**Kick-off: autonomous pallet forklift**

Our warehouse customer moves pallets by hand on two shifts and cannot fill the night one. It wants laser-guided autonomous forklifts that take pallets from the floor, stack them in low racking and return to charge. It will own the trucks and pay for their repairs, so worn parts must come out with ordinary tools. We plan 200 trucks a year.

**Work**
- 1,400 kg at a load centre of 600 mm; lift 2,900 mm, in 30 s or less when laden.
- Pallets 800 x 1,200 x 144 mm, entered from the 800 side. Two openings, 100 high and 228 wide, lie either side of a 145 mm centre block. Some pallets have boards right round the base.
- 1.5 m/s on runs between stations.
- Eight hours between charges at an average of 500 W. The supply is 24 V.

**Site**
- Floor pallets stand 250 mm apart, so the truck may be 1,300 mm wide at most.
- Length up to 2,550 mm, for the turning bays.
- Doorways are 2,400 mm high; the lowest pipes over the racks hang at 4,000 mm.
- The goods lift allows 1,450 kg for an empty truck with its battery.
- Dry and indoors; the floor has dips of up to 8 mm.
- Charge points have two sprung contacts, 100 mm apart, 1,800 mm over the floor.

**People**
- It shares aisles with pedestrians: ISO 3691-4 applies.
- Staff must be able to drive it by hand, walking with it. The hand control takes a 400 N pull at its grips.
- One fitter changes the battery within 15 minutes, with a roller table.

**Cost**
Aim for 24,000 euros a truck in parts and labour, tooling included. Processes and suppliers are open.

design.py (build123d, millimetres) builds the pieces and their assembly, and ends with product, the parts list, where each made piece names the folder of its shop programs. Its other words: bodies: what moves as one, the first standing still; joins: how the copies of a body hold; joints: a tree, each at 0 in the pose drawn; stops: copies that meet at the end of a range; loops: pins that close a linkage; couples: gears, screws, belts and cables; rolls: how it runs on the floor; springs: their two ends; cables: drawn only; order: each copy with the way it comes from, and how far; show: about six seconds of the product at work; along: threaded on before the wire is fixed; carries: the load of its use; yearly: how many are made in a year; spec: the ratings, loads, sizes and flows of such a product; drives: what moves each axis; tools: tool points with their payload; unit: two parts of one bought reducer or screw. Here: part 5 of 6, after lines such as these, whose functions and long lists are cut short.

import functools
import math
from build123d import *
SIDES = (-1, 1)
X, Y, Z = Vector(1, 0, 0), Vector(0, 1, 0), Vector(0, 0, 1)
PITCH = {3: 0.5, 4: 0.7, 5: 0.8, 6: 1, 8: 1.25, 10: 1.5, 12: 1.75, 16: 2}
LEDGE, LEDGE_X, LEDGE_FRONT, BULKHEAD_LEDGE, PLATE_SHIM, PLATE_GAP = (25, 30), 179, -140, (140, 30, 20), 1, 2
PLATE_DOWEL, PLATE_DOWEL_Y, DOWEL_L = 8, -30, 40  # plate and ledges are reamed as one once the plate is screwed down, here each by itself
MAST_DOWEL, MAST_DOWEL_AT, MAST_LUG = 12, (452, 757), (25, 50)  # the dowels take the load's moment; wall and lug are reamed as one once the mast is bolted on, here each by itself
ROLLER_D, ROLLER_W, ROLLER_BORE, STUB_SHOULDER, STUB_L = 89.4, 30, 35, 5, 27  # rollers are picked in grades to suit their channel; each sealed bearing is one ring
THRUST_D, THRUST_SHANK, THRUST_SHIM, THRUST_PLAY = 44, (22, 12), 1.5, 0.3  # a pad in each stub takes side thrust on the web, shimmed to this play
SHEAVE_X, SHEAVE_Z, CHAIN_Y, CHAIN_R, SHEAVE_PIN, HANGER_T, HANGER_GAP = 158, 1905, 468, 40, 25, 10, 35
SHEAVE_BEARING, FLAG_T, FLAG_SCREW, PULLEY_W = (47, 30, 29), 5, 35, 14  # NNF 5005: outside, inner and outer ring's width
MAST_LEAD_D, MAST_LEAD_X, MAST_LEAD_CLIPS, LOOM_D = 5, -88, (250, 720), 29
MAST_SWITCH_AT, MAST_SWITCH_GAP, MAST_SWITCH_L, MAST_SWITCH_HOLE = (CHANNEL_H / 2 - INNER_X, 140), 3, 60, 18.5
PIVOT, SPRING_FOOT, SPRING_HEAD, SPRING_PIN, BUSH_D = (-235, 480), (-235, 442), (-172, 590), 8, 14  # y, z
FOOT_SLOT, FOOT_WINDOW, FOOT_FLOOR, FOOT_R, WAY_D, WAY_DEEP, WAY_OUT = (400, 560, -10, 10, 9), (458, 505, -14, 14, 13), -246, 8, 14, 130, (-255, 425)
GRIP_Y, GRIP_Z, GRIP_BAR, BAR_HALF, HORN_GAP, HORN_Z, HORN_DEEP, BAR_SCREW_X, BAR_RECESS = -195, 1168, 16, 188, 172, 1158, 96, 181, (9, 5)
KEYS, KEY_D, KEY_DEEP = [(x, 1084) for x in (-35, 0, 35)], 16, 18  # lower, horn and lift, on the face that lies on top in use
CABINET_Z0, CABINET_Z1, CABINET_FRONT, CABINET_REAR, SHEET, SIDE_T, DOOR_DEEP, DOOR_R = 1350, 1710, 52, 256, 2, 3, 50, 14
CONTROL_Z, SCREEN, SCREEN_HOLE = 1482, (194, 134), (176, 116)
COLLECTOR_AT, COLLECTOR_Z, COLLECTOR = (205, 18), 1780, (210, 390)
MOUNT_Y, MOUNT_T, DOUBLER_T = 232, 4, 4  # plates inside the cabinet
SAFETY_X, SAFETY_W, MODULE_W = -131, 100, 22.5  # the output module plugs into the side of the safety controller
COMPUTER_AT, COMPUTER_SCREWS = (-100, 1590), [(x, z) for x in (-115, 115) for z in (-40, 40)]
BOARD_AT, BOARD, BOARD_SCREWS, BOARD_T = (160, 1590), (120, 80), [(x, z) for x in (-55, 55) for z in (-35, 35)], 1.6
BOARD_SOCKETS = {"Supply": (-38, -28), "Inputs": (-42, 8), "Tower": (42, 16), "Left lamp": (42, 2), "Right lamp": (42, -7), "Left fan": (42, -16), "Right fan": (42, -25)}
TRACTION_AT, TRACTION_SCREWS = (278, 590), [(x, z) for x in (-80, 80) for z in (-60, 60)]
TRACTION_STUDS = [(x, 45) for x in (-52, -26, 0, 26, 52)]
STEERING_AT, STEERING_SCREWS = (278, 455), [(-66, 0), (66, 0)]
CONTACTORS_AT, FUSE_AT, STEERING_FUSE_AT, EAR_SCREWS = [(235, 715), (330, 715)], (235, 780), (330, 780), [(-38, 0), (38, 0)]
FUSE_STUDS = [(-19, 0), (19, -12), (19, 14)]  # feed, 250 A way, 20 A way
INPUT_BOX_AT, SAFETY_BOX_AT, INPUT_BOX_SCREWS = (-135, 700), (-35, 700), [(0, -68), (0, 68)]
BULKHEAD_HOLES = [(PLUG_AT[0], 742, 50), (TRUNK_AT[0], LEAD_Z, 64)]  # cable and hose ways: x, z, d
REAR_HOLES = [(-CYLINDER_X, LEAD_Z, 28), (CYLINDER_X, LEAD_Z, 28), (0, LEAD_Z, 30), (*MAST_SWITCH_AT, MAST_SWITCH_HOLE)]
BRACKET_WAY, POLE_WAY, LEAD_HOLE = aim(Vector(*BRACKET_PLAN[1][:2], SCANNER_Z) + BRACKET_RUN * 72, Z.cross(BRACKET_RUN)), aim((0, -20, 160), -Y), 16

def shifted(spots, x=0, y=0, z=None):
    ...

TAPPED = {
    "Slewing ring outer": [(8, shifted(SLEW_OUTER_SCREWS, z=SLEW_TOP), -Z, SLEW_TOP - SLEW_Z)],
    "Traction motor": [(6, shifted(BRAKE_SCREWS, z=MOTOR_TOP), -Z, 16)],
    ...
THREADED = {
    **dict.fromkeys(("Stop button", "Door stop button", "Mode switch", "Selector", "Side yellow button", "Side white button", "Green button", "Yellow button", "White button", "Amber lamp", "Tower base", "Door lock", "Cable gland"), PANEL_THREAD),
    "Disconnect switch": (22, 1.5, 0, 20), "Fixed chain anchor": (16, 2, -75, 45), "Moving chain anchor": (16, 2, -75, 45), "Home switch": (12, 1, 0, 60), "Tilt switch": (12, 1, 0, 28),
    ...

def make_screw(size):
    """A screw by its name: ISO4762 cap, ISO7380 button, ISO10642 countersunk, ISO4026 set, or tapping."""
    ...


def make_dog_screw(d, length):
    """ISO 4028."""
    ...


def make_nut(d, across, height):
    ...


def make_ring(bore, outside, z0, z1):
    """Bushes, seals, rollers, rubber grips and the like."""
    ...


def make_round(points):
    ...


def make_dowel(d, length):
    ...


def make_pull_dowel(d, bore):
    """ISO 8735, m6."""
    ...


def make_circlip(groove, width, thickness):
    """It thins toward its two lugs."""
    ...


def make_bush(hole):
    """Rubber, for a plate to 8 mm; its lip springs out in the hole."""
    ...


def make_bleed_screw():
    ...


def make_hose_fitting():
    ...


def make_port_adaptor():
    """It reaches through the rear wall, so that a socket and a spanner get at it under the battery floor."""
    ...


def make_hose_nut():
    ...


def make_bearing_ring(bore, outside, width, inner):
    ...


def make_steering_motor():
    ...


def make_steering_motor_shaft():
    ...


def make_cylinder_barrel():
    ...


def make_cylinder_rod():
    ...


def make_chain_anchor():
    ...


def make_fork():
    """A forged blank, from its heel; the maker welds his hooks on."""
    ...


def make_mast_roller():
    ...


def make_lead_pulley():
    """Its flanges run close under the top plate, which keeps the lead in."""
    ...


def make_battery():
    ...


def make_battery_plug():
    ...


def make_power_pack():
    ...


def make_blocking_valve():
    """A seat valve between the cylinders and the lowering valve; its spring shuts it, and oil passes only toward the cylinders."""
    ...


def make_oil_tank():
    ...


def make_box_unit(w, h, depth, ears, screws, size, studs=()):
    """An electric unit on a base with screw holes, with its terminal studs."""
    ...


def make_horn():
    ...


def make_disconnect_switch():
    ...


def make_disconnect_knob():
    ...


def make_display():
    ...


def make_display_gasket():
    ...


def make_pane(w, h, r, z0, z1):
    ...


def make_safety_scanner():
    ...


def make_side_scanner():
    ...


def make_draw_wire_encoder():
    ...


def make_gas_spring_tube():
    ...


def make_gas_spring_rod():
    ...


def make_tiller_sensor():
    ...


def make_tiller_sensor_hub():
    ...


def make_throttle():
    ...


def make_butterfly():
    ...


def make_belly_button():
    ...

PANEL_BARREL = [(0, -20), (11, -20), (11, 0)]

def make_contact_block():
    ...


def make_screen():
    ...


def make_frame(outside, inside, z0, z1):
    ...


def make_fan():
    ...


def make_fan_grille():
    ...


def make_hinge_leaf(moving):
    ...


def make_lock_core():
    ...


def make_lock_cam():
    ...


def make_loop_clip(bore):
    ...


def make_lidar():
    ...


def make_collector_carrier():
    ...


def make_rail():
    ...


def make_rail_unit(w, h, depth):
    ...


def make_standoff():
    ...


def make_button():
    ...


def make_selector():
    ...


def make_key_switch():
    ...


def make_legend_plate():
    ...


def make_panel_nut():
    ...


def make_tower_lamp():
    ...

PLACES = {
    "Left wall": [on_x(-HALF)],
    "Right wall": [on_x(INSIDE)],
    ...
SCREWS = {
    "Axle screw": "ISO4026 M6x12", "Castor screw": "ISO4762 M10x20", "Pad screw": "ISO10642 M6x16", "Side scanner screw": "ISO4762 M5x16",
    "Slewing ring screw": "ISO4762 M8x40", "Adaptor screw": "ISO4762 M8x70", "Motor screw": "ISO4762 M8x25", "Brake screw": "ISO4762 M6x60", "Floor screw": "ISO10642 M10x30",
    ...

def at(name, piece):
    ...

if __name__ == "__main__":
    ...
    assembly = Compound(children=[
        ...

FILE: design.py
        *at("Steering motor", make_steering_motor()),  # Steering motor
        *at("Steering motor shaft", make_steering_motor_shaft()),  # Steering motor shaft
        *at("Home switch", make_round([(0, 0), (6, 0), (6, 60), (0, 60)])),  # Home switch
        *at("Home switch nut", make_nut(12, 17, 4)),  # Home switch nut
        *at("Tilt switch nut", make_nut(12, 17, 4)),  # Tilt switch nut
        *at("Mast dowel", make_pull_dowel(MAST_DOWEL, 5)),  # Mast dowel
        *at("Plate dowel", make_pull_dowel(PLATE_DOWEL, 4.2)),  # Plate dowel
        *at("Plate shim", make_ring(10.5, 22, 0, PLATE_SHIM)),  # Plate shim
        *at("Mast switch", make_round([(0, 0), (9, 0), (9, MAST_SWITCH_L), (0, MAST_SWITCH_L)])),  # Mast switch
        *at("Mast switch nut", make_nut(18, 24, 4)),  # Mast switch nut
        *at("Mast roller", make_mast_roller()),  # Mast roller
        *at("Carriage roller", make_mast_roller()),  # Carriage roller
        *at("Mast pad shim", make_ring(22.1, 32, STUB_L, STUB_L + THRUST_SHIM)),  # Mast pad shim
        *at("Carriage pad shim", make_ring(22.1, 32, STUB_L, STUB_L + THRUST_SHIM)),  # Carriage pad shim
        *at("Fork", make_fork()),  # Fork
        *at("Cylinder barrel", make_cylinder_barrel()),  # Cylinder barrel
        *at("Cylinder rod", make_cylinder_rod()),  # Cylinder rod
        *at("Bleed screw", make_bleed_screw()),  # Bleed screw
        *at("Sheave bearing inner", make_ring(SHEAVE_PIN, 36, -SHEAVE_BEARING[1] / 2, SHEAVE_BEARING[1] / 2)),  # Sheave bearing inner
        *at("Sheave bearing outer", make_ring(36.08, SHEAVE_BEARING[0], -SHEAVE_BEARING[2] / 2, SHEAVE_BEARING[2] / 2)),  # Sheave bearing outer
        *at("Sheave washer", make_ring(SHEAVE_PIN + 0.1, 35, 0, 2)),  # Sheave washer
        *at("Lead pulley", make_lead_pulley()),  # Lead pulley
        *at("Pulley hub", make_round([(4.1, -PULLEY_W / 2), (12, -PULLEY_W / 2), (12, 0.9 - PULLEY_W / 2), (11, 0.9 - PULLEY_W / 2), (11, PULLEY_W / 2 - 0.9), (12, PULLEY_W / 2 - 0.9), (12, PULLEY_W / 2), (4.1, PULLEY_W / 2)])),  # Pulley hub
        *at("Lead gland", make_round([(MAST_LEAD_D / 2, -8), (6, -8), (6, 0), (8.5, 0), (8.5, 5), (7.5, 5), (7.5, 20, 3), (MAST_LEAD_D / 2, 20)])),  # Lead gland
        *at("Lead clip", make_loop_clip(MAST_LEAD_D)),  # Lead clip
        *at("Fixed chain anchor", make_chain_anchor()),  # Fixed chain anchor
        *at("Moving chain anchor", make_chain_anchor()),  # Moving chain anchor
        *at("Fixed anchor nut", make_nut(16, 24, 14.8)),  # Fixed anchor nut
        *at("Moving anchor nut", make_nut(16, 24, 14.8)),  # Moving anchor nut
        *at("Draw-wire encoder", make_draw_wire_encoder()),  # Draw-wire encoder
        *at("Wire end", make_round([(0, -12), (2, -12), (3.5, -8), (3.5, 0), (2, 0), (2, 8), (0, 8)])),  # Wire end
        *at("Fork sensor", make_round([(0, 0), (9, 0), (9, 56), (0, 56)])),  # Fork sensor
        *at("Pallet sensor", make_round([(0, 0), (9, 0), (9, 56), (0, 56)])),  # Pallet sensor
        *at("Fork sensor nut", make_nut(18, 24, 4)),  # Fork sensor nut
        *at("Pallet sensor nut", make_nut(18, 24, 4)),  # Pallet sensor nut
        *at("Sensor splitter", make_box_unit(56, 50, 24, (90, 24), EAR_SCREWS, 5)),  # Sensor splitter
        *at("Battery", make_battery()),  # Battery
        *at("Battery plug", make_battery_plug()),  # Battery plug
        *at("Power pack", make_power_pack()),  # Power pack
        *at("Oil tank", make_oil_tank()),  # Oil tank
        *at("Blocking valve", make_blocking_valve()),  # Blocking valve
        *at("Hose fitting", make_hose_fitting()),  # Hose fitting
        *at("Port adaptor", make_port_adaptor()),  # Port adaptor
        *at("Hose nut", make_hose_nut()),  # Hose nut
        *at("Traction controller", make_box_unit(140, 136, 62, (180, 140), TRACTION_SCREWS, 5, TRACTION_STUDS)),  # Traction controller
        *at("Steering controller", make_box_unit(116, 84, 45, (148, 84), STEERING_SCREWS, 5, [(x, 25) for x in (-40, -14, 14, 40)])),  # Steering controller
        *at("Main contactor", make_box_unit(58, 52, 62, (90, 24), EAR_SCREWS, 5, [(-16, 0), (16, 0)])),  # Main contactor
        *at("Charge contactor", make_box_unit(58, 52, 62, (90, 24), EAR_SCREWS, 5, [(-16, 0), (16, 0)])),  # Charge contactor
        *at("Fuse block", make_box_unit(60, 50, 28, (90, 24), EAR_SCREWS, 5, FUSE_STUDS)),  # Fuse block
        *at("Steering fuse", make_box_unit(60, 30, 28, (90, 24), EAR_SCREWS, 5, [(-19, 0), (19, 0)])),  # Steering fuse
        *at("Safety box", make_box_unit(80, 116, 40, (30, 150), INPUT_BOX_SCREWS, 5)),  # Safety box
        *at("Input box", make_box_unit(80, 116, 40, (30, 150), INPUT_BOX_SCREWS, 5)),  # Input box
        *at("Horn", make_horn()),  # Horn
        *at("Disconnect switch", make_disconnect_switch()),  # Disconnect switch
        *at("Disconnect knob", make_disconnect_knob()),  # Disconnect knob
        *at("Display", make_display()),  # Display
        *at("Display window", make_pane(62, 46, 20, 7, 8)),  # Display window
        *at("Display gasket", make_display_gasket()),  # Display gasket
        *at("Hood washer", make_ring(6.4, 24, 0, 2)),  # Hood washer
        *at("Safety scanner", make_safety_scanner()),  # Safety scanner
        *at("Safety scanner window", make_round([(0, -97), (33, -97), (45, -52), (0, -52)])),  # Safety scanner window
        *at("Side scanner", make_side_scanner()),  # Side scanner
        *at("Side scanner window", make_round([(0, 58), (26, 58), (21, 92, 4), (0, 92)])),  # Side scanner window
        *at("Tiller bearing inner", make_bearing_ring(25, 47, 12, True)),  # Tiller bearing inner
        *at("Tiller bearing outer", make_bearing_ring(25, 47, 12, False)),  # Tiller bearing outer
        *at("Spindle circlip", make_circlip(23.9, 3, 1.2)),  # Spindle circlip
        *at("Tiller sensor", make_tiller_sensor()),  # Tiller sensor
        *at("Tiller sensor hub", make_tiller_sensor_hub()),  # Tiller sensor hub
        *at("Tilt switch", make_round([(0, 0), (6, 0), (6, 28), (0, 28)])),  # Tilt switch
        *at("Pivot bush", make_round([(6, -16), (BUSH_D / 2, -16), (BUSH_D / 2, 0), (10, 0), (10, 1), (6, 1)])),  # Pivot bush
        *at("Upper foot grommet", make_ring(6.2, WAY_D + 0.4, 0, 12)),  # Upper foot grommet
        *at("Lower foot grommet", make_ring(6.2, 10.4, 0, 12)),  # Lower foot grommet
        *at("Pivot circlip", make_circlip(11.5, 2.1, 1)),  # Pivot circlip
        *at("Gas spring tube", make_gas_spring_tube()),  # Gas spring tube
        *at("Gas spring rod", make_gas_spring_rod()),  # Gas spring rod
        *at("Spring head pin", make_dowel(SPRING_PIN, 70)),  # Spring head pin
        *at("Spring foot pin", make_dowel(SPRING_PIN, 50)),  # Spring foot pin
        *at("Throttle", make_throttle()),  # Throttle
        *at("Butterfly", make_butterfly()),  # Butterfly
        *at("Grip", make_ring(GRIP_BAR - 0.5, 27, 63, HORN_GAP - 2)),  # Grip
        *at("Belly button", make_belly_button()),  # Belly button
        *at("Head key", make_round([(0, -KEY_DEEP), (7, -KEY_DEEP), (7, -12), (KEY_D / 2, -12), (KEY_D / 2, 0), (10, 0), (10, 2), (7, 2), (7, 4, 1), (0, 4)])),  # Head key
        *at("Key nut", make_nut(KEY_D, 19, 3)),  # Key nut
        *at("Stop button", make_round([*PANEL_BARREL, (14.75, 0), (14.75, 11), (12, 11), (12, 22), (20, 24), (20, 44, 9), (0, 44)])),  # Stop button
        *at("Door stop button", make_round([*PANEL_BARREL, (14.75, 0), (14.75, 11), (12, 11), (12, 22), (20, 24), (20, 44, 9), (0, 44)])),  # Door stop button
        *at("Stop legend", make_ring(22.3, 66, 0, 1)),  # Stop legend
        *at("Door stop legend", make_ring(22.3, 66, 0, 1)),  # Door stop legend
        *at("Side yellow button", make_button()),  # Side yellow button
        *at("Side white button", make_button()),  # Side white button
        *at("Green button", make_button()),  # Green button
        *at("Yellow button", make_button()),  # Yellow button
        *at("White button", make_button()),  # White button
        *at("Selector", make_selector()),  # Selector
        *at("Mode switch", make_key_switch()),  # Mode switch
        *at("Side legend plate", make_legend_plate()),  # Side legend plate
        *at("Door legend plate", make_legend_plate()),  # Door legend plate
        *at("Side contact block", make_contact_block()),  # Side contact block
        *at("Door contact block", make_contact_block()),  # Door contact block
        *at("Amber lamp", make_round([*PANEL_BARREL, (26, 0), (26, 7), (24, 7), (24, 18, 7), (0, 20)])),  # Amber lamp
        *at("Panel nut", make_panel_nut()),  # Panel nut
        *at("Cable gland", make_round([(5.2, -20), (11, -20), (11, 0), (14, 0), (14, 6), (12, 6), (12, 24, 5), (5.2, 24)])),  # Cable gland
        *at("Loom bush", make_round([(19, -8), (21, -8), (22, -6), (22, 0), (25, 0), (25, 3, 1), (19, 3, 1)])),  # Loom bush
        *at("Grommet", make_round([(4.5, -9), (LEAD_HOLE / 2 - 0.5, -9), (LEAD_HOLE / 2 + 0.3, -7), (LEAD_HOLE / 2 + 0.3, 0), (11, 0), (11, 2, 1), (4.5, 2, 1)])),  # Grommet
        *at("Power bush", make_bush(BULKHEAD_HOLES[0][2])),  # Power bush
        *at("Trunk bush", make_bush(BULKHEAD_HOLES[1][2])),  # Trunk bush
        *at("Lead bush", make_bush(REAR_HOLES[2][2])),  # Lead bush
        *at("Loom clip", make_loop_clip(LOOM_D)),  # Loom clip
        *at("Touch screen", make_screen()),  # Touch screen
        *at("Screen bezel", make_frame((SCREEN[0] - 15, SCREEN[1] - 15), (126, 88), 5, 6)),  # Screen bezel
        *at("Screen glass", make_pane(126, 88, 3, 5, 6)),  # Screen glass
        *at("Screen clamp", make_frame((SCREEN[0] - 2, SCREEN[1] - 2), (SCREEN_HOLE[0] - 1, SCREEN_HOLE[1] - 1), -SHEET - 10, -SHEET)),  # Screen clamp
        *at("Fan", make_fan()),  # Fan
        *at("Fan grille", make_fan_grille()),  # Fan grille
        *at("Hinge frame leaf", make_hinge_leaf(False)),  # Hinge frame leaf
        *at("Hinge door leaf", make_hinge_leaf(True)),  # Hinge door leaf
        *at("Door lock", make_round([(7.05, -20), (11, -20), (11, 0), (14, 0), (14, 4), (9.1, 4), (9.1, 1), (7.05, 1)])),  # Door lock
        *at("Lock core", make_lock_core()),  # Lock core
        *at("Lock cam", make_lock_cam()),  # Lock cam
        *at("Tower base", make_round([*PANEL_BARREL, (30, 0), (35, 12), (35, 48), (0, 48)])),  # Tower base
        *at("Green lamp", make_tower_lamp()),  # Green lamp
        *at("Orange lamp", make_tower_lamp()),  # Orange lamp
        *at("Red lamp", make_tower_lamp()),  # Red lamp
        *at("Buzzer", make_round([(0, 0), (35, 0), (35, 66, 5), (0, 66)])),  # Buzzer
        *at("Aerial", make_round([(0, -10), (3, -10), (3, 0), (7, 0), (5, 40), (1.5, 50), (1.5, 290), (0, 290)])),  # Aerial
        *at("Aerial nut", make_nut(6, 10, 5.2)),  # Aerial nut
        *at("Bracket nut", make_nut(6, 10, 5.2)),  # Bracket nut
        *at("Lidar", make_lidar()),  # Lidar
        *at("Lidar window", make_round([(0, 112), (46, 112), (50, 148), (0, 148)])),  # Lidar window
        *at("Lidar cap", make_round([(0, 148), (66, 148), (66, 160, 6), (0, 163)])),  # Lidar cap
        *at("Collector carrier", make_collector_carrier()),  # Collector carrier
        *at("Collector plate", make_pane(*COLLECTOR, 8, 8, 16)),  # Collector plate
        *at("Collector strip", make_pane(40, 320, 6, 16, 19)),  # Collector strip
        *at("Navigation computer", make_box_unit(210, 130, 70, (246, 110), COMPUTER_SCREWS, 4)),  # Navigation computer
        *at("Mounting rail", make_rail()),  # Mounting rail
        *at("DC converter", make_rail_unit(56, 110, 110)),  # DC converter
        *at("Safety controller", make_rail_unit(SAFETY_W, 100, 110)),  # Safety controller
        *at("Safety output module", make_rail_unit(MODULE_W, 100, 110)),  # Safety output module
        *at("Ethernet switch", make_rail_unit(36, 100, 80)),  # Ethernet switch
        *at("Terminal row", make_rail_unit(116, 56, 46)),  # Terminal row
        *at("Board standoff", make_standoff()),  # Board standoff
        *at("Guard washer", make_ring(6.4, 18, 0, 1.6)),  # Guard washer
        *at("Axle screw", make_screw(SCREWS["Axle screw"])),  # Axle screw
        *at("Castor screw", make_screw(SCREWS["Castor screw"])),  # Castor screw
        *at("Pad screw", make_screw(SCREWS["Pad screw"])),  # Pad screw
        *at("Side scanner screw", make_screw(SCREWS["Side scanner screw"])),  # Side scanner screw
        *at("Slewing ring screw", make_screw(SCREWS["Slewing ring screw"])),  # Slewing ring screw
        *at("Adaptor screw", make_screw(SCREWS["Adaptor screw"])),  # Adaptor screw
        *at("Motor screw", make_screw(SCREWS["Motor screw"])),  # Motor screw
        *at("Brake screw", make_screw(SCREWS["Brake screw"])),  # Brake screw
        *at("Floor screw", make_screw(SCREWS["Floor screw"])),  # Floor screw
        *at("Gear screw", make_screw(SCREWS["Gear screw"])),  # Gear screw
        *at("Cover screw", make_screw(SCREWS["Cover screw"])),  # Cover screw
        *at("Wheel screw", make_screw(SCREWS["Wheel screw"])),  # Wheel screw
        *at("Home screw", make_screw(SCREWS["Home screw"])),  # Home screw
        *at("Shaft screw", make_screw(SCREWS["Shaft screw"])),  # Shaft screw
        *at("Plate screw", make_screw(SCREWS["Plate screw"])),  # Plate screw
        *at("Pinion screw", make_screw(SCREWS["Pinion screw"])),  # Pinion screw
        *at("Steering motor screw", make_screw(SCREWS["Steering motor screw"])),  # Steering motor screw
        *at("Pump screw", make_screw(SCREWS["Pump screw"])),  # Pump screw
        *at("Tank screw", make_screw(SCREWS["Tank screw"])),  # Tank screw
        *at("Panel screw", make_screw(SCREWS["Panel screw"])),  # Panel screw
        *at("Power unit screw", make_screw(SCREWS["Power unit screw"])),  # Power unit screw
        *at("Mast screw", make_screw(SCREWS["Mast screw"])),  # Mast screw
        *at("Guard screw", make_screw(SCREWS["Guard screw"])),  # Guard screw
        *at("Encoder screw", make_screw(SCREWS["Encoder screw"])),  # Encoder screw
        *at("Barrel screw", make_screw(SCREWS["Barrel screw"])),  # Barrel screw
        *at("Rod screw", make_screw(SCREWS["Rod screw"])),  # Rod screw
        *at("Top plate screw", make_screw(SCREWS["Top plate screw"])),  # Top plate screw
        *at("Fork stop screw", make_screw(SCREWS["Fork stop screw"])),  # Fork stop screw
        *at("Fork clamp screw", make_screw(SCREWS["Fork clamp screw"])),  # Fork clamp screw
        *at("Splitter screw", make_screw(SCREWS["Splitter screw"])),  # Splitter screw
        *at("Input box screw", make_screw(SCREWS["Input box screw"])),  # Input box screw
        *at("Safety box screw", make_screw(SCREWS["Safety box screw"])),  # Safety box screw
        *at("Contactor screw", make_screw(SCREWS["Contactor screw"])),  # Contactor screw
        *at("Clip screw", make_screw(SCREWS["Clip screw"])),  # Clip screw
        *at("Plug screw", make_screw(SCREWS["Plug screw"])),  # Plug screw
        *at("Clamp screw", make_screw(SCREWS["Clamp screw"])),  # Clamp screw
        *at("Lid screw", make_screw(SCREWS["Lid screw"])),  # Lid screw
        *at("Hood screw", make_screw(SCREWS["Hood screw"])),  # Hood screw
        *at("Foot cover screw", make_screw(SCREWS["Foot cover screw"])),  # Foot cover screw
        *at("Tiller housing screw", make_screw(SCREWS["Tiller housing screw"])),  # Tiller housing screw
        *at("Tiller sensor screw", make_screw(SCREWS["Tiller sensor screw"])),  # Tiller sensor screw
        *at("Shroud screw", make_screw(SCREWS["Shroud screw"])),  # Shroud screw
        *at("Sleeve screw", make_dog_screw(8, 16)),  # Sleeve screw
        *at("Throttle screw", make_screw(SCREWS["Throttle screw"])),  # Throttle screw
        *at("Bar screw", make_screw(SCREWS["Bar screw"])),  # Bar screw
        *at("Console screw", make_screw(SCREWS["Console screw"])),  # Console screw
        *at("Bumper screw", make_screw(SCREWS["Bumper screw"])),  # Bumper screw
        *at("Scanner screw", make_screw(SCREWS["Scanner screw"])),  # Scanner screw
        *at("Post screw", make_screw(SCREWS["Post screw"])),  # Post screw
        *at("Lap screw", make_screw(SCREWS["Lap screw"])),  # Lap screw
        *at("Tray screw", make_screw(SCREWS["Tray screw"])),  # Tray screw
        *at("Cabinet screw", make_screw(SCREWS["Cabinet screw"])),  # Cabinet screw
        *at("Fan screw", make_screw(SCREWS["Fan screw"])),  # Fan screw
        *at("Frame hinge screw", make_screw(SCREWS["Frame hinge screw"])),  # Frame hinge screw
        *at("Door hinge screw", make_screw(SCREWS["Door hinge screw"])),  # Door hinge screw
        *at("Pole screw", make_screw(SCREWS["Pole screw"])),  # Pole screw
        *at("Bracket screw", make_screw(SCREWS["Bracket screw"])),  # Bracket screw
        *at("Lidar screw", make_screw(SCREWS["Lidar screw"])),  # Lidar screw
        *at("Collector screw", make_screw(SCREWS["Collector screw"])),  # Collector screw
        *at("Computer screw", make_screw(SCREWS["Computer screw"])),  # Computer screw
        *at("Rail screw", make_screw(SCREWS["Rail screw"])),  # Rail screw
        *at("Board screw", make_screw(SCREWS["Board screw"])),  # Board screw
        *at("Speed encoder screw", make_screw(SCREWS["Speed encoder screw"])),  # Speed encoder screw
        *at("Speed hub screw", make_screw(SCREWS["Speed hub screw"])),  # Speed hub screw
        *at("Angle encoder screw", make_screw(SCREWS["Angle encoder screw"])),  # Angle encoder screw
        *at("Flag screw", make_screw(SCREWS["Flag screw"])),  # Flag screw
        *at("Pulley screw", make_screw(SCREWS["Pulley screw"])),  # Pulley screw
        *at("Horn screw", make_screw(SCREWS["Horn screw"])),  # Horn screw
        *at("Lead clip screw", make_screw(SCREWS["Lead clip screw"])),  # Lead clip screw
        *at("Sensor hub screw", make_screw(SCREWS["Sensor hub screw"])),  # Sensor hub screw
        *at("Vane screw", make_screw(SCREWS["Vane screw"])),  # Vane screw
    ])


# ---------------------------------------------------------------- product

def copies(*names):
    """All copies of these pieces."""
    return [copy for name in names for copy in ([f"{name}-{k + 1}" for k in range(len(PLACES[name]))] if name in PLACES else [name])]


def half(side, *names):
    """The left or the right copies."""
    return [copy for name in names for copy, place in zip(copies(name), PLACES[name]) if place.position.X * side > 0]


def joined(kind, *pairs):
    """Each copy of the first piece to the copy of the second that stands with it."""
    out = []
    for first, second in pairs:
        a, b = copies(first), copies(second)
        count = max(len(a), len(b))
        out += [[a[k * len(a) // count], b[k * len(b) // count], kind] for k in range(count)]
    return out


def put(names, way=Z, travel=400, **more):
    step = {"put": copies(*([names] if isinstance(names, str) else names)), **more}
    return [{**step, "path": [tuple(move) for move in way]} if isinstance(way, list) else {**step, "from": tuple(way), "travel": travel}]


def each(names, way=Z, travel=400):
    return [step for copy in copies(*names) for step in put(copy, way, travel)]


def both(name, travel=400, inward=False):
    """Left copies from the left, right ones from the right."""
    found = {s: [c for k, c in enumerate(copies(name)) if (2 * k >= len(PLACES[name])) == (s > 0)] for s in SIDES}
    return [step for s in SIDES for step in put(found[s], X * (-s if inward else s), travel)]


def along_z(*names, travel=60, way=1):
    """Screws, pins and panel parts, each along its own axis."""
    steps = []
    for name in names:
        ways = {}
        for copy, place in zip(copies(name), PLACES[name]):
            ways.setdefault(tuple(round(v * way, 4) + 0.0 for v in Plane(place).z_dir), []).append(copy)
        length = float(SCREWS[name].split("x")[1]) + 5 if name in SCREWS else travel
        steps += [step for axis, found in ways.items() for step in put(found, Vector(axis), length)]
    return steps


def group(name, *steps):
    return [{"group": name, "steps": [step for some in steps for step in some]}]


def lead(d, finish, *points, wide=None):
    """A cable or hose through corners (x, y, z) or (body, x, y, z); a corner keeps the body of the one before. wide: the radius of some corners."""
    body, corners = "frame", []
    for p in points:
        body = p[0] if len(p) == 4 else body
        corners.append((body, Vector(p[-3:])))
    ways = [(b[1] - a[1]).normalized() for a, b in zip(corners, corners[1:])]
    through = [[corners[0][0], tuple(corners[0][1]), tuple(ways[0])]]
    for k, ((body, p), a, b) in enumerate(zip(corners[1:], ways, ways[1:]), 1):
        back = (wide or {}).get(k, 3.2 * d) * math.tan(math.radians(a.get_angle(b)) / 2)
        through += [[body, tuple(p - a * back), tuple(a)], [body, tuple(p + b * back), tuple(b)]] if back > 1 else [[body, tuple(p), tuple(a)]]
    return {"d": d, "finish": finish, "through": through + [[corners[-1][0], tuple(corners[-1][1]), tuple(ways[-1])]]}


def plugged(socket):
    """A lead's last run, into a socket of the output board."""
    x, z = shifted([BOARD_SOCKETS[socket]], *BOARD_AT)[0]
    return (x, MOUNT_Y - 65, z), (x, MOUNT_Y - 10 - BOARD_T, z)


def over_sheave(side, y, d, finish, start, end):
    """From the outer mast over a sheave to the carriage."""
    r = CHAIN_R
    points = [(b, (side * x, v, z), way) for b, (x, v, z), way in (*start, ("inner mast", (SHEAVE_X - r, y, SHEAVE_Z), (0, 0, 1)), ("inner mast", (SHEAVE_X, y, SHEAVE_Z + r), (1, 0, 0)), ("inner mast", (SHEAVE_X + r, y, SHEAVE_Z), (0, 0, -1)), *end)]
    return {"d": d, "finish": finish, "through": [[b, p, (side * way[0], way[1], way[2])] for b, p, way in points]}


def made(material, finish, folder=None):
    return {"folder": folder, "material": material, "finish": finish}


def bought(what, finish=None, grams=None, material="steel"):
    return {"bought": what, **({"finish": finish, "grams": grams, "material": material} if finish else {})}


def completed(pieces):
    """Gives made pieces their folders, and bought ones their threads."""
    for name, piece in pieces.items():
        if "folder" in piece:
            piece["folder"] = piece["folder"] or name.lower().replace(" ", "_")
        threads = [{"male": False, "d": d, "pitch": fine[0] if fine else PITCH[d], "from": spot, "to": tuple(Vector(spot) + along * depth)} for d, spots, along, depth, *fine in TAPPED.get(name, []) for spot in spots]
        if "circlip" in name:
            piece["flexible"] = True
        outside = THREADED.get(name, [])
        for d, pitch, z0, z1 in outside if isinstance(outside, list) else [outside]:
            threads.append({"male": True, "d": d, "pitch": pitch, "from": (0, 0, z0), "to": (0, 0, z1)})
        if threads:
            piece["threads"] = threads
    return pieces


def hinge(name, on, moves, place, axis, **more):
    return {"name": name, "type": "hinge", "on": on, "moves": moves, "at": tuple(place.position), "axis": tuple(axis), **more}


def slide(name, on, moves, at, axis, travel, **more):
    return {"name": name, "type": "slide", "on": on, "moves": moves, "at": at, "axis": tuple(axis), "range": travel, **more}


RED, DOOR_RED, DARK, GREY, ZINC = "#e84a2a paint", "#e2463c paint", "#38393b paint", "grey paint", "zinc steel"
S235, S355, DC01, C45, ALLOY, CASE_STEEL = "mild steel S235", "structural steel S355", "steel DC01", "steel C45", "alloy steel 42CrMo4", "case-hardening steel 16MnCr5"
ALUMINIUM = "aluminium 6061-T6"
NAMED = (("left", -1, 0), ("right", 1, 1))
BLACK_LEAD, RED_LEAD, GREY_LEAD, SAFETY_LEAD = "black rubber", "red rubber", "#c8c8c4 plastic", "yellow rubber"
CASTOR = "spring-loaded swivel castor 125 x 50, polyurethane, 450 kg; 1200 N at a height of 178, 36 N/mm, 10 up and 10 down"
SPEED_SENSOR, ANGLE_SENSOR = "safety speed encoder, hollow shaft 12, sine and cosine, 24 V", "safety slewing-ring encoder, absolute, two channels, 24 V, with pinion module 2.5, 18 teeth"
SAFETY_SCANNER = "safety laser scanner 270 degrees, 24 V 8 W, eight field sets chosen by three input pairs"
SHEAVE_ROLLERS = "sealed full-complement cylindrical roller bearing NNF 5005, 25 x 47 x 30, static 65 kN"

product = {
    "name": "Laser-guided straddle stacker AGV (autonomous forklift)",
    "yearly": 200,
    "pieces": completed({
        "Left wall": made(S355, RED),
        "Right wall": made(S235, RED),
        "Bulkhead": made(S235, RED),
        "Rear wall": made(S235, RED),
        "Battery floor": made(S235, RED),
        "Battery guide": made(S235, RED),
        "Swivel stop": made(S235, RED),
        "Battery stop": made(S235, RED, "swivel_stop"),
        "Skirt": made(S235, RED),
        "Drive plate": made(S235, RED),
        "Drive web": made(S235, RED),
        "Drive ledge": made(S235, RED),
        "Bulkhead ledge": made(S235, RED),
        "Castor plate": made(S235, RED),
        "Bumper boss": made(S235, RED),
        "Left leg": made(S355, RED),
        "Right leg": made(S355, RED),
        "Leg root": made(S355, RED),
        "Wheel cheek": made(S355, RED),
        "Outrigger": made(S235, RED),
        "Gusset": made(S235, RED),
        "Outrigger end": made(S235, RED),
        "Load axle": made(C45, ZINC),
        "Slide pad": made("acetal (POM)", "#e6d3a3 plastic"),
        "Battery clamp": made(S235, DARK),
        "Battery lid": made(DC01, DARK),
        "Bumper band": made(S235, DARK),
        "Bumper sill": made(S235, DARK),
        "Bumper floor": made(S235, DARK),
        "Bumper deck": made(S235, DARK),
        "Scanner bracket": made(S235, DARK),
        "Hood": made("ABS", "#2c2d2f plastic"),
        "Hood tab": made("ABS", "#2c2d2f plastic"),
        "Left outer channel": made(S355, DARK),
        "Right outer channel": made(S355, DARK),
        "Mast lug": made(S355, DARK),
        "Screw lug": made(S355, DARK),
        "Top tie": made(S355, DARK),
        "Lifting eye": made(S355, DARK),
        "Outer tie": made(S235, DARK),
        "Cylinder foot": made(S355, DARK),
        "Cylinder collar": made(S235, DARK),
        "Cylinder guard": made(S235, DARK),
        "Anchor lug": made(S355, DARK),
        "Mast guard": made("PC", "clear"),
        "Inner channel": made(S355, DARK),
        "Inner tie": made(S355, DARK),
        "Top plate": made(S355, DARK),
        "Sheave hanger": made(S355, DARK),
        "Sheave": made(C45, "blackened steel"),
        "Sheave pin": made(ALLOY, ZINC),
        "Pin flag": made(S235, ZINC),
        "Mast stub": made(S355, DARK),
        "Carriage stub": made(S355, DARK, "mast_stub"),
        "Mast thrust pad": made("acetal (POM)", "black plastic", "thrust_pad"),
        "Carriage thrust pad": made("acetal (POM)", "black plastic", "thrust_pad"),
        "Roller plate": made(S355, DARK),
        "Chain lug": made(S355, DARK),
        "Lower fork bar": made(S355, DARK),
        "Upper fork bar": made(S355, DARK),
        "Wire lug": made(S235, DARK),
        "Fork hook": made(S355, DARK),
        "Lower fork hook": made(S355, DARK),
        "Gear housing": made("ductile iron", GREY),
        "Housing cover": made("ductile iron", GREY),
        "Cover gasket": made("card", "#5f7f6a plastic"),
        "Wheel shaft": made(ALLOY, "blackened steel"),
        "Wheel spacer": made(C45, "steel"),
        "Bearing spacer": made(C45, "steel"),
        "Cone spacer": made(C45, "steel"),
        "Gear floor": made(S355, GREY),
        "Spur wheel": made(CASE_STEEL, "steel"),
        "Steering gear": made(ALLOY, "blackened steel"),
        "Steering pinion": made(ALLOY, "blackened steel"),
        "Motor adaptor": made(ALUMINIUM, "black anodised aluminium"),
        "Tiller housing": made(C45, "blackened steel"),
        "Tiller spindle": made(ALLOY, ZINC),
        "Tiller deck": made(S235, ZINC),
        "Tiller cheek": made(S235, ZINC),
        "Tilt stop": made(S235, ZINC),
        "Deck stop": made(S235, ZINC, "tilt_stop"),
        "Pivot pin": made(ALLOY, "blackened steel"),
        "Tiller shroud": made("ABS", "#ee5438 plastic"),
        "Tiller foot": made(ALUMINIUM, RED),
        "Tilt vane": made(S235, ZINC),
        "Tiller sleeve": made(C45, ZINC),
        "Tiller arm": made("aluminium A356", RED),
        "Grip bar": made(S235, ZINC),
        "Console front": made("ABS", "#3f4042 plastic"),
        "Console back": made("ABS", "#3f4042 plastic"),
        "Foot cover": made("ABS", "#ee5030 plastic"),
        "Left lower post": made(S235, DARK),
        "Right lower post": made(S235, DARK),
        "Left upper post": made(S235, DARK),

        "Right upper post": made(S235, DARK),
        "Tray": made(S235, DARK),
        "Tray bar": made(S235, DARK),
        "Cabinet shell": made(DC01, DARK),
        "Left cabinet side": made(DC01, DARK),
        "Right cabinet side": made(DC01, DARK),
        "Mounting plate": made(S235, DARK),
        "Roof doubler": made(S235, DARK),
        "Hinge pad": made(S235, DARK),
        "Door hinge pad": made(S235, DOOR_RED, "hinge_pad"),
        "Door": made(DC01, DOOR_RED),
        "Door cap": made(DC01, DOOR_RED),
        "Door keeper": made(DC01, DOOR_RED),
        "Lidar pole": made(S235, DARK),
        "Pole foot": made(S235, DARK),
        "Pole rib": made(S235, DARK),
        "Lidar plate": made(S235, DARK),
        "Collector bracket": made(S235, DARK),
        "Power panel": made("aluminium 5052-H32", "aluminium"),
        "Output board": made("FR4", "green"),
        "Load wheel": bought("polyurethane load wheel 85 x 66, ball-bearing, 1000 kg", "#e6d3a3 plastic", 1300, "polyurethane"),
        "Load wheel bearings": bought("polyurethane load wheel 85 x 66, ball-bearing, 1000 kg", "steel", 300),
        "Castor top": bought(CASTOR, "zinc steel", 1650),
        "Castor fork": bought(CASTOR, "zinc steel", 1150),
        "Castor arm": bought(CASTOR, "zinc steel", 750),
        "Castor spring": bought(CASTOR, "blackened spring steel", 120, "spring steel"),
        "Castor wheel": bought(CASTOR, "#e6d3a3 plastic", 1700, "polyurethane"),
        "Slewing ring outer": bought("sealed slewing ring bearing 115 x 240 x 28, static 135 kN", "ground steel", 3970),
        "Slewing ring inner": bought("sealed slewing ring bearing 115 x 240 x 28, static 135 kN", "ground steel", 2830),
        "Traction motor": bought("AC traction motor 24 V 2.3 kW, 3750 rpm, 6 N m, peak 22 N m, toothed shaft, with encoder and temperature sensor", "black paint", 12500, "aluminium"),
        "Traction rotor": bought("AC traction motor 24 V 2.3 kW, 3750 rpm, 6 N m, peak 22 N m, toothed shaft, with encoder and temperature sensor", "steel", 7500),
        "Brake": bought("spring-applied brake 16 N m, 24 V, bore 19, 128 x 48", "zinc steel", 2340),
        "Brake disc": bought("spring-applied brake 16 N m, 24 V, bore 19, 128 x 48", "black linings", 255),
        "Brake key": bought("parallel key DIN6885 A 6 x 6 x 16", "steel", 4),
        "Speed encoder": bought(SPEED_SENSOR, "yellow paint", 220, "aluminium"),
        "Speed encoder hub": bought(SPEED_SENSOR, "steel", 50),
        "Angle encoder": bought(ANGLE_SENSOR, "yellow paint", 650, "aluminium"),
        "Angle pinion": bought(ANGLE_SENSOR, "steel", 190),
        "Bevel pinion": bought("spiral bevel gearbox set 7 to 54, module 2.5, case-hardened and lapped", "steel", 245),
        "Crown wheel": bought("spiral bevel gearbox set 7 to 54, module 2.5, case-hardened and lapped", "steel", 1500),
        "Pinion bearing cone": bought("ISO 355 tapered bearing, bore x outside x width 17 x 40 x 13.25", "steel", 50),
        "Pinion bearing cup": bought("ISO 355 tapered bearing, bore x outside x width 17 x 40 x 13.25", "steel", 30),
        "Wheel bearing cone": bought("ISO 355 tapered bearing, bore x outside x width 35 x 72 x 18.25", "steel", 210),
        "Wheel bearing cup": bought("ISO 355 tapered bearing, bore x outside x width 35 x 72 x 18.25", "steel", 115),
        "Cover bearing cone": bought("ISO 355 tapered bearing, bore x outside x width 25 x 52 x 16.25", "steel", 100),
        "Cover bearing cup": bought("ISO 355 tapered bearing, bore x outside x width 25 x 52 x 16.25", "steel", 55),
        "Crown shim": bought("shim ring DIN988 35 x 45, 1.0 or as the backlash asks", "steel", 5),
        "Pinion shim": bought("shim ring DIN988 17 x 24, 0.5 or as the mounting distance asks", "steel", 1),
        "Pinion seal": bought("rotary shaft seal 28 x 37 x 4, type G, NBR", "black rubber", 4, "rubber NBR"),
        "Grease nipple": bought("grease nipple DIN71412 A M6 x 1", "zinc steel", 3),
        "Sealing cap": bought("sealing cap 52 x 7, steel in NBR", "black rubber", 16, "rubber NBR"),
        "Shaft seal": bought("rotary shaft seal 45 x 72 x 7, type A, NBR", "black rubber", 28, "rubber NBR"),
        "Crown key": bought("parallel key DIN6885 A 10 x 8 x 28, heat-treated 42CrMo4", "steel", 16),
        "Spur key": bought("parallel key DIN6885 A 5 x 5 x 28", "steel", 5),
        "Steering key": bought("parallel key DIN6885 A 5 x 5 x 22", "steel", 4),
        "Shaft washer": bought("heavy washer 10.5 x 34 x 5", "zinc steel", 32),
        "Spur washer": bought("hardened washer 15 x 28 x 2.5 to ISO 7089, 300 HV", "zinc steel", 9),
        "Spur nut": bought("all-metal lock nut M14 x 1.5 to ISO 10513, class 10", "zinc steel", 26),
        "Steering washer": bought("large washer 6.4 x 24 x 2", "zinc steel", 7),
        "Oil plug": bought("screw plug M12 x 1.5 with seal", "zinc steel", 12),
        "Breather": bought("gearbox breather M12 x 1.5 with valve and seal", "brass", 25, "brass"),
        "Drive wheel centre": bought("polyurethane drive wheel 230 x 75, five holes, 1100 kg", "grey paint", 5200, "cast iron"),
        "Drive tyre": bought("polyurethane drive wheel 230 x 75, five holes, 1100 kg", "#c9a25a plastic", 1200, "polyurethane"),
        "Wheel washer": bought("ISO7089 M12"),
        "Steering motor": bought("planetary gear motor 24 V 0.3 kW, 50 to 1, 60 rpm, 32 N m, with absolute encoder", "black paint", 4800),
        "Steering motor shaft": bought("planetary gear motor 24 V 0.3 kW, 50 to 1, 60 rpm, 32 N m, with absolute encoder", "steel", 250),
        "Home switch": bought("inductive switch M12, 24 V", "nickel", 30),
        "Home switch nut": bought("thin lock nut M12 x 1", "nickel", 4, "brass"),
        "Tilt switch nut": bought("thin lock nut M12 x 1", "nickel", 4, "brass"),
        "Mast dowel": bought("pull dowel 12 x 40 to ISO 8735, hardened, m6", "ground steel", 33),
        "Plate dowel": bought("pull dowel 8 x 40 to ISO 8735, hardened, m6", "ground steel", 14),
        "Plate shim": bought("steel shim washer 10.5 x 22, 1.0 or as the gap asks", "steel", 2),
        "Mast switch": bought("inductive safety switch M18, flush, 5 mm on steel, two outputs, 24 V", "nickel", 60),
        "Mast switch nut": bought("thin lock nut M18 x 1", "nickel", 7, "brass"),
        "Mast roller": bought("sealed mast roller bearing 35 x 89.4 x 30, static 60 kN", "steel", 1050),
        "Carriage roller": bought("sealed mast roller bearing 35 x 89.4 x 30, static 60 kN", "steel", 1050),
        "Mast pad shim": bought("shim ring DIN988 22 x 32, 1.5 or as the side play asks", "steel", 5),
        "Carriage pad shim": bought("shim ring DIN988 22 x 32, 1.5 or as the side play asks", "steel", 5),
        "Fork": bought("forged fork blank 120 x 45 x 1150 to ISO 2330, hardened and tempered to 900 MPa yield, with sensor pocket and cable bore", DARK, 71800, ALLOY),
        "Cylinder barrel": bought("hydraulic cylinder 40/32 x 1450, single-acting, 180 bar, with hose-burst valve", "#38393b paint", 9000),
        "Cylinder rod": bought("hydraulic cylinder 40/32 x 1450, single-acting, 180 bar, with hose-burst valve", "chrome", 12400),
        "Bleed screw": bought("bleed screw M5 with bonded seal, 250 bar", "zinc steel", 3),
        "Sheave bearing inner": bought(SHEAVE_ROLLERS, "steel", 100),
        "Sheave bearing outer": bought(SHEAVE_ROLLERS, "steel", 130),
        "Sheave washer": bought("support washer DIN988 S 25 x 35 x 2", "steel", 7),
        "Lead pulley": bought("cable pulley 115 for a 5 mm cable, polyamide, on a ball bearing, bore 8", "black plastic", 110, "PA6"),
        "Pulley hub": bought("cable pulley 115 for a 5 mm cable, polyamide, on a ball bearing, bore 8", "steel", 30),
        "Lead gland": bought("cable gland M12 x 1.5 for 3 to 6.5 mm", "nickel", 12, "brass"),
        "Lead clip": bought("loop clip for a 5 mm cable", "black plastic", 1, "PA6"),
        "Fixed chain anchor": bought("leaf chain anchor M16 for chain BL444, 8.8", "blackened steel", 340),
        "Moving chain anchor": bought("leaf chain anchor M16 for chain BL444, 8.8", "blackened steel", 340),
        "Fixed anchor nut": bought("ISO4032 M16"),
        "Moving anchor nut": bought("ISO4032 M16"),
        "Draw-wire encoder": bought("draw-wire encoder 3 m, CAN, 24 V", "aluminium", 700, "aluminium"),
        "Wire end": bought("swaged wire end with M4 stud", "steel", 3),
        "Fork sensor": bought("photoelectric sensor M18, 24 V", "nickel", 60),
        "Pallet sensor": bought("photoelectric sensor M18, 24 V", "nickel", 60),
        "Fork sensor nut": bought("thin lock nut M18 x 1", "nickel", 7, "brass"),
        "Pallet sensor nut": bought("thin lock nut M18 x 1", "nickel", 7, "brass"),
        "Sensor splitter": bought("sensor splitter, three M8 sockets", "black plastic", 90, "PBT-GF30"),
        "Battery": bought("lithium iron phosphate traction battery 24 V 210 Ah in steel tray, with protection, thermistors and heater", "#454648 paint", 200000),
        "Battery plug": bought("battery plug with flange, 24 V 250 A, keyed", "grey plastic", 300, "PC"),
        "Power pack": bought("hydraulic power pack 24 V 3 kW, 8.5 l/min, 180 bar, with check, relief and proportional lowering valves, and a cavity in its cylinder line", "black paint", 14000),
        "Blocking valve": bought("solenoid seat valve 2/2, normally closed, cartridge 3/4-16 UNF, 250 bar, 30 l/min, coil 24 V 0.8 A with suppressor", "black paint", 350),
        "Oil tank": bought("oil tank 5 l with breather, filled", "white plastic", 5000, "HDPE"),
        "Hose fitting": bought("hose fitting G3/8, swivelling, swaged on a DN8 hose, with seal, 215 bar", "zinc steel", 55),
        "Port adaptor": bought("long straight adaptor G3/8 to M16 x 1.5, 24 degree cone, with seal, 315 bar", "zinc steel", 170),
        "Hose nut": bought("hose end with swivel nut M16 x 1.5, 24 degree cone, swaged on a DN8 hose, 215 bar", "zinc steel", 45),
        "Traction controller": bought("AC traction controller 24 V 250 A, CAN, with valve, horn and contactor outputs", "black plastic", 1700, "aluminium"),
        "Steering controller": bought("steering motor controller 24 V 50 A, CAN", "black plastic", 700, "aluminium"),
        "Main contactor": bought("main contactor 24 V 250 A with mirror contact", "black plastic", 640, "PBT-GF30"),
        "Charge contactor": bought("charge contactor 24 V 125 A with 125 A fuse", "black plastic", 560, "PBT-GF30"),
        "Fuse block": bought("fuse block with one feed and fused ways of 250 A and 20 A", "grey plastic", 180, "PBT-GF30"),
        "Steering fuse": bought("fuse holder with fuse 40 A, 32 V", "grey plastic", 70, "PBT-GF30"),
        "Safety box": bought("passive distribution box, twelve M12 sockets wired through to one trunk cable, 24 V 2 A a pin", "yellow plastic", 380, "PBT-GF30"),
        "Input box": bought("sensor distribution box, ten M12 sockets, CAN, 24 V", "black plastic", 380, "PBT-GF30"),
        "Horn": bought("disc horn 24 V 1.5 A", "zinc steel", 220),
        "Disconnect switch": bought("emergency stop battery disconnect switch 24 V 250 A", "black plastic", 480, "PBT-GF30"),
        "Disconnect knob": bought("emergency stop battery disconnect switch 24 V 250 A", "red plastic", 40, "PA6"),
        "Display": bought("hour and charge display with key switch, 24 V", "black plastic", 180, "ABS"),
        "Display window": bought("hour and charge display with key switch, 24 V", "#5d6078 plastic", 10, "PC"),
        "Display gasket": bought("hour and charge display with key switch, 24 V", "black rubber", 12, "rubber"),
        "Hood washer": bought("large washer 6.4 x 24 x 2", "zinc steel", 7),
        "Safety scanner": bought(SAFETY_SCANNER, "yellow paint", 1000, "aluminium"),
        "Safety scanner window": bought(SAFETY_SCANNER, "black plastic", 200, "PC"),
        "Side scanner": bought("2D obstacle laser scanner 24 V 4 W", "#3f7fc4 paint", 200, "aluminium"),
        "Side scanner window": bought("2D obstacle laser scanner 24 V 4 W", "black plastic", 50, "PC"),
        "Tiller bearing inner": bought("BEARING 6005"),
        "Tiller bearing outer": bought("BEARING 6005"),
        "Spindle circlip": bought("retaining clip DIN471 for a 25 mm shaft", "blackened spring steel", 2, "spring steel"),
        "Tiller sensor": bought("hollow-shaft angle encoder, bore 25, two channels", "black plastic", 70, "PBT-GF30"),
        "Tiller sensor hub": bought("hollow-shaft angle encoder, bore 25, two channels", "aluminium", 25, "aluminium"),
        "Tilt switch": bought("inductive safety switch M12, short, flush, 2 mm on steel, two outputs, 24 V", "nickel", 20),
        "Pivot bush": bought("wrapped flanged bush 12 x 14 x 17, flange 20, PTFE lined", "bronze", 6),
        "Upper foot grommet": bought("plug-in grommet for a 14 mm hole and a 6 mm cable", "black rubber", 2, "rubber"),
        "Lower foot grommet": bought("plug-in grommet for a 10 mm hole and a 6 mm cable", "black rubber", 1, "rubber"),
        "Pivot circlip": bought("retaining clip DIN471 for a 12 mm shaft", "blackened spring steel", 0.5, "spring steel"),
        "Gas spring tube": bought("gas spring with eyes 8/18, stroke 50, length 165, 800 N", "black paint", 120),
        "Gas spring rod": bought("gas spring with eyes 8/18, stroke 50, length 165, 800 N", "chrome", 44),
        "Spring head pin": bought("ISO2338 8x70"),
        "Spring foot pin": bought("ISO2338 8x50"),
        "Throttle": bought("butterfly throttle unit, Hall sensor, spring return", "black plastic", 90, "PA6"),
        "Butterfly": bought("butterfly throttle unit, Hall sensor, spring return", "#f26a2e plastic", 30, "PA6"),
        "Grip": bought("rubber grip for a 16 mm bar, 27 x 107", "black rubber", 45, "rubber"),
        "Belly button": bought("belly button switch, 1 NO + 1 NC", "#f26a2e plastic", 60, "PA6"),
        "Head key": bought("sealed push button 16 mm, momentary, 1 NO, 24 V", "black plastic", 8, "PA6"),
        "Key nut": bought("thin lock nut M16 x 1", "nickel", 3, "brass"),
        "Stop button": bought("latching emergency stop mushroom for a 22 mm hole, 2 NC", "#e0402c plastic", 30, "PA6"),
        "Door stop button": bought("latching emergency stop mushroom for a 22 mm hole, 2 NC", "#e0402c plastic", 30, "PA6"),
        "Stop legend": bought("emergency stop legend disc 66 mm", "yellow plastic", 4, "PC"),
        "Door stop legend": bought("emergency stop legend disc 66 mm", "yellow plastic", 4, "PC"),
        "Side yellow button": bought("lit push button 22 mm, 1 NO, 24 V", "#d8c25a plastic", 15, "PC"),
        "Side white button": bought("lit push button 22 mm, 1 NO, 24 V", "white plastic", 15, "PC"),
        "Green button": bought("lit push button 22 mm, 1 NO, 24 V", "#2fbf8f plastic", 15, "PC"),
        "Yellow button": bought("lit push button 22 mm, 1 NO, 24 V", "#d8c25a plastic", 15, "PC"),
        "White button": bought("lit push button 22 mm, 1 NO, 24 V", "white plastic", 15, "PC"),
        "Selector": bought("panel selector switch 22 mm, 2 positions, 1 NO", "black plastic", 18, "PA6"),
        "Mode switch": bought("key selector switch 22 mm, 2 positions, key comes out in both, two channels: 1 NO + 1 NC with positive opening", "black plastic", 45, "PA6"),
        "Side legend plate": bought("blank legend plate 30 x 40 for a 22 mm control", "white plastic", 1, "PC"),
        "Door legend plate": bought("blank legend plate 30 x 40 for a 22 mm control", "white plastic", 1, "PC"),
        "Side contact block": bought("contact block with fixing ring, 22 mm", "grey plastic", 30, "PA6"),
        "Door contact block": bought("contact block with fixing ring, 22 mm", "grey plastic", 30, "PA6"),
        "Amber lamp": bought("turn signal lamp 50 mm, LED, 24 V", "#f0a030 plastic", 35, "PC"),
        "Panel nut": bought("panel nut M22 x 1.5", "grey plastic", 4, "PA6"),
        "Cable gland": bought("cable gland M22 x 1.5 for 8 to 12 mm", "black plastic", 12, "PA6"),
        "Loom bush": bought("cable bush for a 44 mm hole", "black rubber", 8, "rubber"),
        "Grommet": bought("push-in grommet for a 16 mm hole", "black rubber", 2, "rubber"),
        "Power bush": bought("cable bush for a 50 mm hole", "black rubber", 7, "rubber"),
        "Trunk bush": bought("cable bush for a 64 mm hole", "black rubber", 9, "rubber"),
        "Lead bush": bought("cable bush for a 30 mm hole", "black rubber", 4, "rubber"),
        "Loom clip": bought("loop clip for a 29 mm loom", "black plastic", 4, "PA6"),
        "Touch screen": bought("touch screen 7 inch, 24 V 8 W, with panel clamp", "#c9cacc plastic", 600, "ABS"),
        "Screen bezel": bought("touch screen 7 inch, 24 V 8 W, with panel clamp", "#55565a plastic", 10, "PET"),
        "Screen glass": bought("touch screen 7 inch, 24 V 8 W, with panel clamp", "#e4e8f6 plastic", 30, "glass"),
        "Screen clamp": bought("touch screen 7 inch, 24 V 8 W, with panel clamp", "zinc steel", 60),
        "Fan": bought("axial fan 80 x 80 x 25, 24 V 2 W", "black plastic", 80, "PBT-GF30"),
        "Fan grille": bought("fan guard 80 mm with filter", "black plastic", 20, "ABS"),
        "Hinge frame leaf": bought("cabinet hinge 50 x 50, zinc die-cast", "black paint", 45, "zinc"),
        "Hinge door leaf": bought("cabinet hinge 50 x 50, zinc die-cast", "black paint", 40, "zinc"),
        "Door lock": bought("quarter-turn lock 22 mm with hook cam and detent", "chrome", 35, "zinc"),
        "Lock core": bought("quarter-turn lock 22 mm with hook cam and detent", "chrome", 20),
        "Lock cam": bought("quarter-turn lock 22 mm with hook cam and detent", "zinc steel", 25),
        "Tower base": bought("signal tower 70 mm, three LED lamps and buzzer, 24 V", "black plastic", 140, "PC"),
        "Green lamp": bought("signal tower 70 mm, three LED lamps and buzzer, 24 V", "#12a04a plastic", 70, "PC"),
        "Orange lamp": bought("signal tower 70 mm, three LED lamps and buzzer, 24 V", "#f5821f plastic", 70, "PC"),
        "Red lamp": bought("signal tower 70 mm, three LED lamps and buzzer, 24 V", "#d8282c plastic", 70, "PC"),
        "Buzzer": bought("signal tower 70 mm, three LED lamps and buzzer, 24 V", "black plastic", 90, "PC"),
        "Aerial": bought("whip aerial 2.4 GHz, M6 stud", "steel", 25),
        "Aerial nut": bought("ISO4032 M6"),
        "Bracket nut": bought("ISO4032 M6"),
        "Lidar": bought("navigation lidar 360 degrees, 24 V 15 W", "#e4e4e2 paint", 1900, "aluminium"),
        "Lidar window": bought("navigation lidar 360 degrees, 24 V 15 W", "chrome", 150, "glass"),
        "Lidar cap": bought("navigation lidar 360 degrees, 24 V 15 W", "#e4e4e2 paint", 250, "aluminium"),
        "Collector carrier": bought("overhead charging collector 24 V 100 A", "#c9cbc8 paint", 1700, "aluminium"),
        "Collector plate": bought("overhead charging collector 24 V 100 A", "#7fc9ab plastic", 1100, "FR4"),
        "Collector strip": bought("overhead charging collector 24 V 100 A", "copper", 340, "copper"),
        "Navigation computer": bought("fanless navigation computer with radio, 24 V 40 W", "aluminium", 2200, "aluminium"),
        "Mounting rail": bought("top-hat rail 35 x 7.5 x 410", "zinc steel", 140),
        "DC converter": bought("isolated DC converter 24 V to 24 V, 240 W, rail clip", "aluminium", 700, "aluminium"),
        "Safety controller": bought("modular safety controller 24 V, twenty safe inputs, speed and angle monitor, four safe outputs of 2 A, rail clip", "yellow plastic", 450, "PC"),
        "Safety output module": bought("safety output module 24 V, eight safe outputs of 1 A, side bus, rail clip", "yellow plastic", 130, "PC"),
        "Ethernet switch": bought("Ethernet switch, five ports, 24 V, rail clip", "#2a4a80 paint", 250, "aluminium"),
        "Terminal row": bought("terminal blocks 2.5 mm2, 22 ways, rail clip", "grey plastic", 200, "PA6"),
        "Board standoff": bought("hexagon standoff M3 x 10, male and female", "brass", 2, "brass"),
        "Guard washer": bought("nylon washer 6.4 x 18 x 1.6", "white plastic", 0.4, "PA6"),
        "Sleeve screw": bought("dog-point set screw M8 x 16 to ISO 4028, 45H, with nylon locking patch", "blackened steel", 4),
        **{name: bought(size + " with nylon locking patch" * size.startswith("ISO")) for name, size in SCREWS.items()},
    }),
    "bodies": {
        "frame": ["Bulkhead-1"],
        "inner mast": copies("Inner channel", "Inner tie", "Top plate", "Sheave hanger", "Sheave pin", "Pin flag", "Mast stub", "Mast roller", "Mast thrust pad", "Mast pad shim", "Cylinder rod",
                "Sheave bearing inner", "Sheave washer", "Pulley hub", "Rod screw", "Top plate screw", "Flag screw", "Pulley screw"),
        **{f"{side} sheave": half(s, "Sheave", "Sheave bearing outer") for side, s, _ in NAMED},
        "lead pulley": copies("Lead pulley"),
        "carriage": copies("Carriage stub", "Roller plate", "Chain lug", "Lower fork bar", "Upper fork bar", "Wire lug", "Carriage roller", "Carriage thrust pad", "Carriage pad shim",
                "Moving chain anchor", "Moving anchor nut", "Wire end", "Lead gland-2", "Pallet sensor", "Pallet sensor nut", "Sensor splitter", "Fork stop screw", "Splitter screw"),
        **{f"{side} fork": half(s, "Fork", "Fork hook", "Lower fork hook", "Fork sensor", "Fork sensor nut", "Fork clamp screw") for side, s, _ in NAMED},
        "drive unit": copies("Gear housing", "Housing cover", "Cover gasket", "Bearing spacer", "Gear floor", "Steering gear", "Motor adaptor", "Slewing ring inner", "Traction motor", "Brake",
                "Speed encoder", "Pinion bearing cup", "Wheel bearing cup", "Cover bearing cup", "Shaft seal", "Pinion seal", "Grease nipple", "Sealing cap", "Oil plug", "Breather", "Adaptor screw", "Motor screw",
                "Brake screw", "Speed encoder screw", "Floor screw", "Gear screw", "Cover screw", "Home screw"),
        "drive wheel": copies("Wheel shaft", "Crown wheel", "Crown shim", "Wheel spacer", "Wheel bearing cone", "Cover bearing cone", "Crown key", "Shaft washer", "Drive wheel centre", "Drive tyre",
                "Wheel washer", "Wheel screw", "Shaft screw"),
        "pinion shaft": copies("Cone spacer", "Pinion shim", "Spur wheel", "Bevel pinion", "Pinion bearing cone", "Spur key", "Spur washer", "Spur nut"),
        "steering pinion": copies("Steering pinion", "Steering key", "Steering washer", "Steering motor shaft", "Pinion screw"),
        "angle pinion": copies("Angle pinion"),
        "tiller base": copies("Tiller spindle", "Tiller deck", "Tiller cheek", "Tilt stop", "Deck stop", "Pivot pin", "Tiller shroud", "Tilt switch nut", "Tiller bearing inner", "Spindle circlip",
                "Tilt switch", "Tiller sensor hub", "Pivot circlip", "Spring head pin", "Shroud screw", "Sensor hub screw"),
        "tiller": copies("Tiller foot", "Tilt vane", "Tiller sleeve", "Tiller arm", "Grip bar", "Console front", "Console back", "Pivot bush", "Upper foot grommet", "Lower foot grommet", "Spring foot pin",
                "Throttle", "Butterfly", "Grip", "Belly button", "Head key", "Key nut", "Vane screw", "Sleeve screw", "Throttle screw", "Bar screw", "Console screw"),
        "door": copies("Door hinge pad", "Door", "Door cap", "Door keeper", "Door stop button", "Door stop legend", "Green button", "Yellow button", "White button", "Selector", "Mode switch", "Door legend plate",
                "Door contact block", "Touch screen", "Screen bezel", "Screen glass", "Screen clamp", "Hinge door leaf", "Door hinge screw"),
        **{f"{side} load wheel": half(s, "Load wheel") for side, s, _ in NAMED},
        **{f"{side} castor": half(s, "Castor fork", "Castor spring") for side, s, _ in NAMED},
        **{f"{side} castor arm": half(s, "Castor arm") for side, s, _ in NAMED},
        **{f"{side} castor wheel": half(s, "Castor wheel") for side, s, _ in NAMED},
        "motor rotor": copies("Traction rotor", "Brake disc", "Brake key", "Speed encoder hub", "Speed hub screw"),
        "gas spring tube": copies("Gas spring tube"),
        "gas spring rod": copies("Gas spring rod"),
        "lock cam": copies("Lock core", "Lock cam"),
    },
    "joins": [
        *joined("weld", *((wall, plate) for wall in ("Left wall", "Right wall") for plate in ("Bulkhead", "Rear wall", "Battery floor", "Skirt")),  # MIG fillet welds
                ("Battery floor", "Bulkhead"), ("Battery floor", "Rear wall"), ("Battery guide-1", "Bulkhead"), ("Battery guide-2", "Rear wall"), ("Battery stop", "Battery floor"), ("Swivel stop", "Drive plate"),
                ("Drive web", "Bulkhead"), ("Drive ledge", "Drive web"), ("Drive ledge", "Bulkhead"), ("Bulkhead ledge", "Bulkhead"),
                ("Castor plate", "Drive web"), ("Castor plate", "Bulkhead"), ("Bumper boss", "Skirt"), ("Gusset", "Outrigger"), ("Outrigger end", "Outrigger"),
                *((f"{piece}-{k + 1}", f"{side.title()} wall") for side, _, k in NAMED for piece in ("Castor plate", "Leg root", "Outrigger", "Gusset", "Outrigger end")),
                *((f"{piece}-{k + 1}", f"{side.title()} leg") for side, _, k in NAMED for piece in ("Leg root", "Outrigger", "Outrigger end")),
                *((cheek, f"{side.title()} leg") for side, s, _ in NAMED for cheek in half(s, "Wheel cheek")),
                *((deck, plate) for deck in ("Bumper floor", "Bumper deck") for plate in ("Bumper band", "Scanner bracket")), ("Bumper sill", "Bumper band"), ("Bumper sill", "Bumper floor"),
                *((piece, f"{side.title()} outer channel") for side, _, k in NAMED for piece in ("Top tie", "Outer tie", f"Mast lug-{k + 1}", f"Cylinder foot-{k + 1}", f"Cylinder collar-{k + 1}", f"Cylinder guard-{k + 1}")),
                *((lug, f"{side.title()} outer channel") for side, s, _ in NAMED for lug in half(s, "Screw lug")), ("Pin flag", "Sheave pin"),
                ("Lifting eye", "Top tie"), ("Anchor lug", "Top tie"), ("Inner tie", "Inner channel"), ("Mast stub", "Inner channel"), ("Sheave hanger", "Top plate"),
                ("Carriage stub", "Roller plate"), ("Chain lug", "Roller plate"), ("Roller plate", "Lower fork bar"), ("Roller plate", "Upper fork bar"), ("Wire lug", "Upper fork bar"),
                ("Fork hook", "Fork"), ("Lower fork hook", "Fork"),  # hook and shank at 250 C, under the fork's tempering heat; cooled slowly and crack-tested
                ("Tiller deck", "Tiller spindle"), ("Tiller cheek", "Tiller deck"), ("Deck stop", "Tiller deck"), ("Tilt stop", "Tiller cheek"), ("Tray bar", "Tray"),
                ("Roof doubler", "Cabinet shell"), ("Hinge pad", "Left cabinet side"), ("Door hinge pad", "Door"),
                ("Left cabinet side", "Cabinet shell"), ("Right cabinet side", "Cabinet shell"), ("Mounting plate", "Cabinet shell"), ("Door cap", "Door"), ("Door keeper", "Door"),
                ("Lidar pole", "Pole foot"), ("Lidar pole", "Lidar plate"), ("Pole rib", "Lidar pole"), ("Pole rib", "Lidar plate")),
        *joined("press", ("Mast roller", "Mast stub"), ("Carriage roller", "Carriage stub"), ("Mast thrust pad", "Mast stub"), ("Carriage thrust pad", "Carriage stub"), ("Sheave bearing outer", "Sheave"),
                ("Pinion bearing cone", "Bevel pinion"), ("Pinion bearing cup", "Gear housing"), ("Wheel bearing cone", "Wheel shaft"), ("Wheel bearing cup", "Gear housing"),
                ("Cover bearing cone", "Wheel shaft"), ("Cover bearing cup", "Housing cover"), ("Shaft seal", "Gear housing"), ("Pinion seal", "Gear housing"), ("Sealing cap", "Housing cover"), ("Mast dowel", "Mast lug"),
                ("Tiller bearing outer", "Tiller housing"), ("Tiller bearing inner", "Tiller spindle"), ("Mast dowel-1", "Left wall"), ("Mast dowel-2", "Right wall"), ("Plate dowel", "Drive plate"), ("Plate dowel", "Drive ledge"),
                ("Pivot bush", "Tiller foot"), ("Upper foot grommet", "Tiller foot"), ("Lower foot grommet", "Tiller foot"),
                ("Spring head pin", "Tiller cheek"), ("Spring foot pin", "Tiller foot"), ("Grip", "Grip bar"), ("Loom bush", "Cabinet shell"),
                ("Power bush", "Bulkhead"), ("Trunk bush", "Bulkhead"), ("Lead bush", "Rear wall"),
                ("Lock cam", "Lock core"),  # the lock's own screw holds the cam on its square
                *zip(copies("Grommet"), ("Left wall", "Right wall", "Outrigger end-1", "Outrigger end-2", "Skirt", "Scanner bracket", "Lidar pole", "Roof doubler"))),
        *joined("glue", ("Hood tab", "Hood"), ("Screen bezel", "Touch screen"), ("Screen glass", "Touch screen")),
        *joined("clamp", *((unit, "Mounting rail") for unit in ("DC converter", "Safety controller", "Safety output module", "Ethernet switch", "Terminal row")), ("Screen clamp", "Touch screen")),
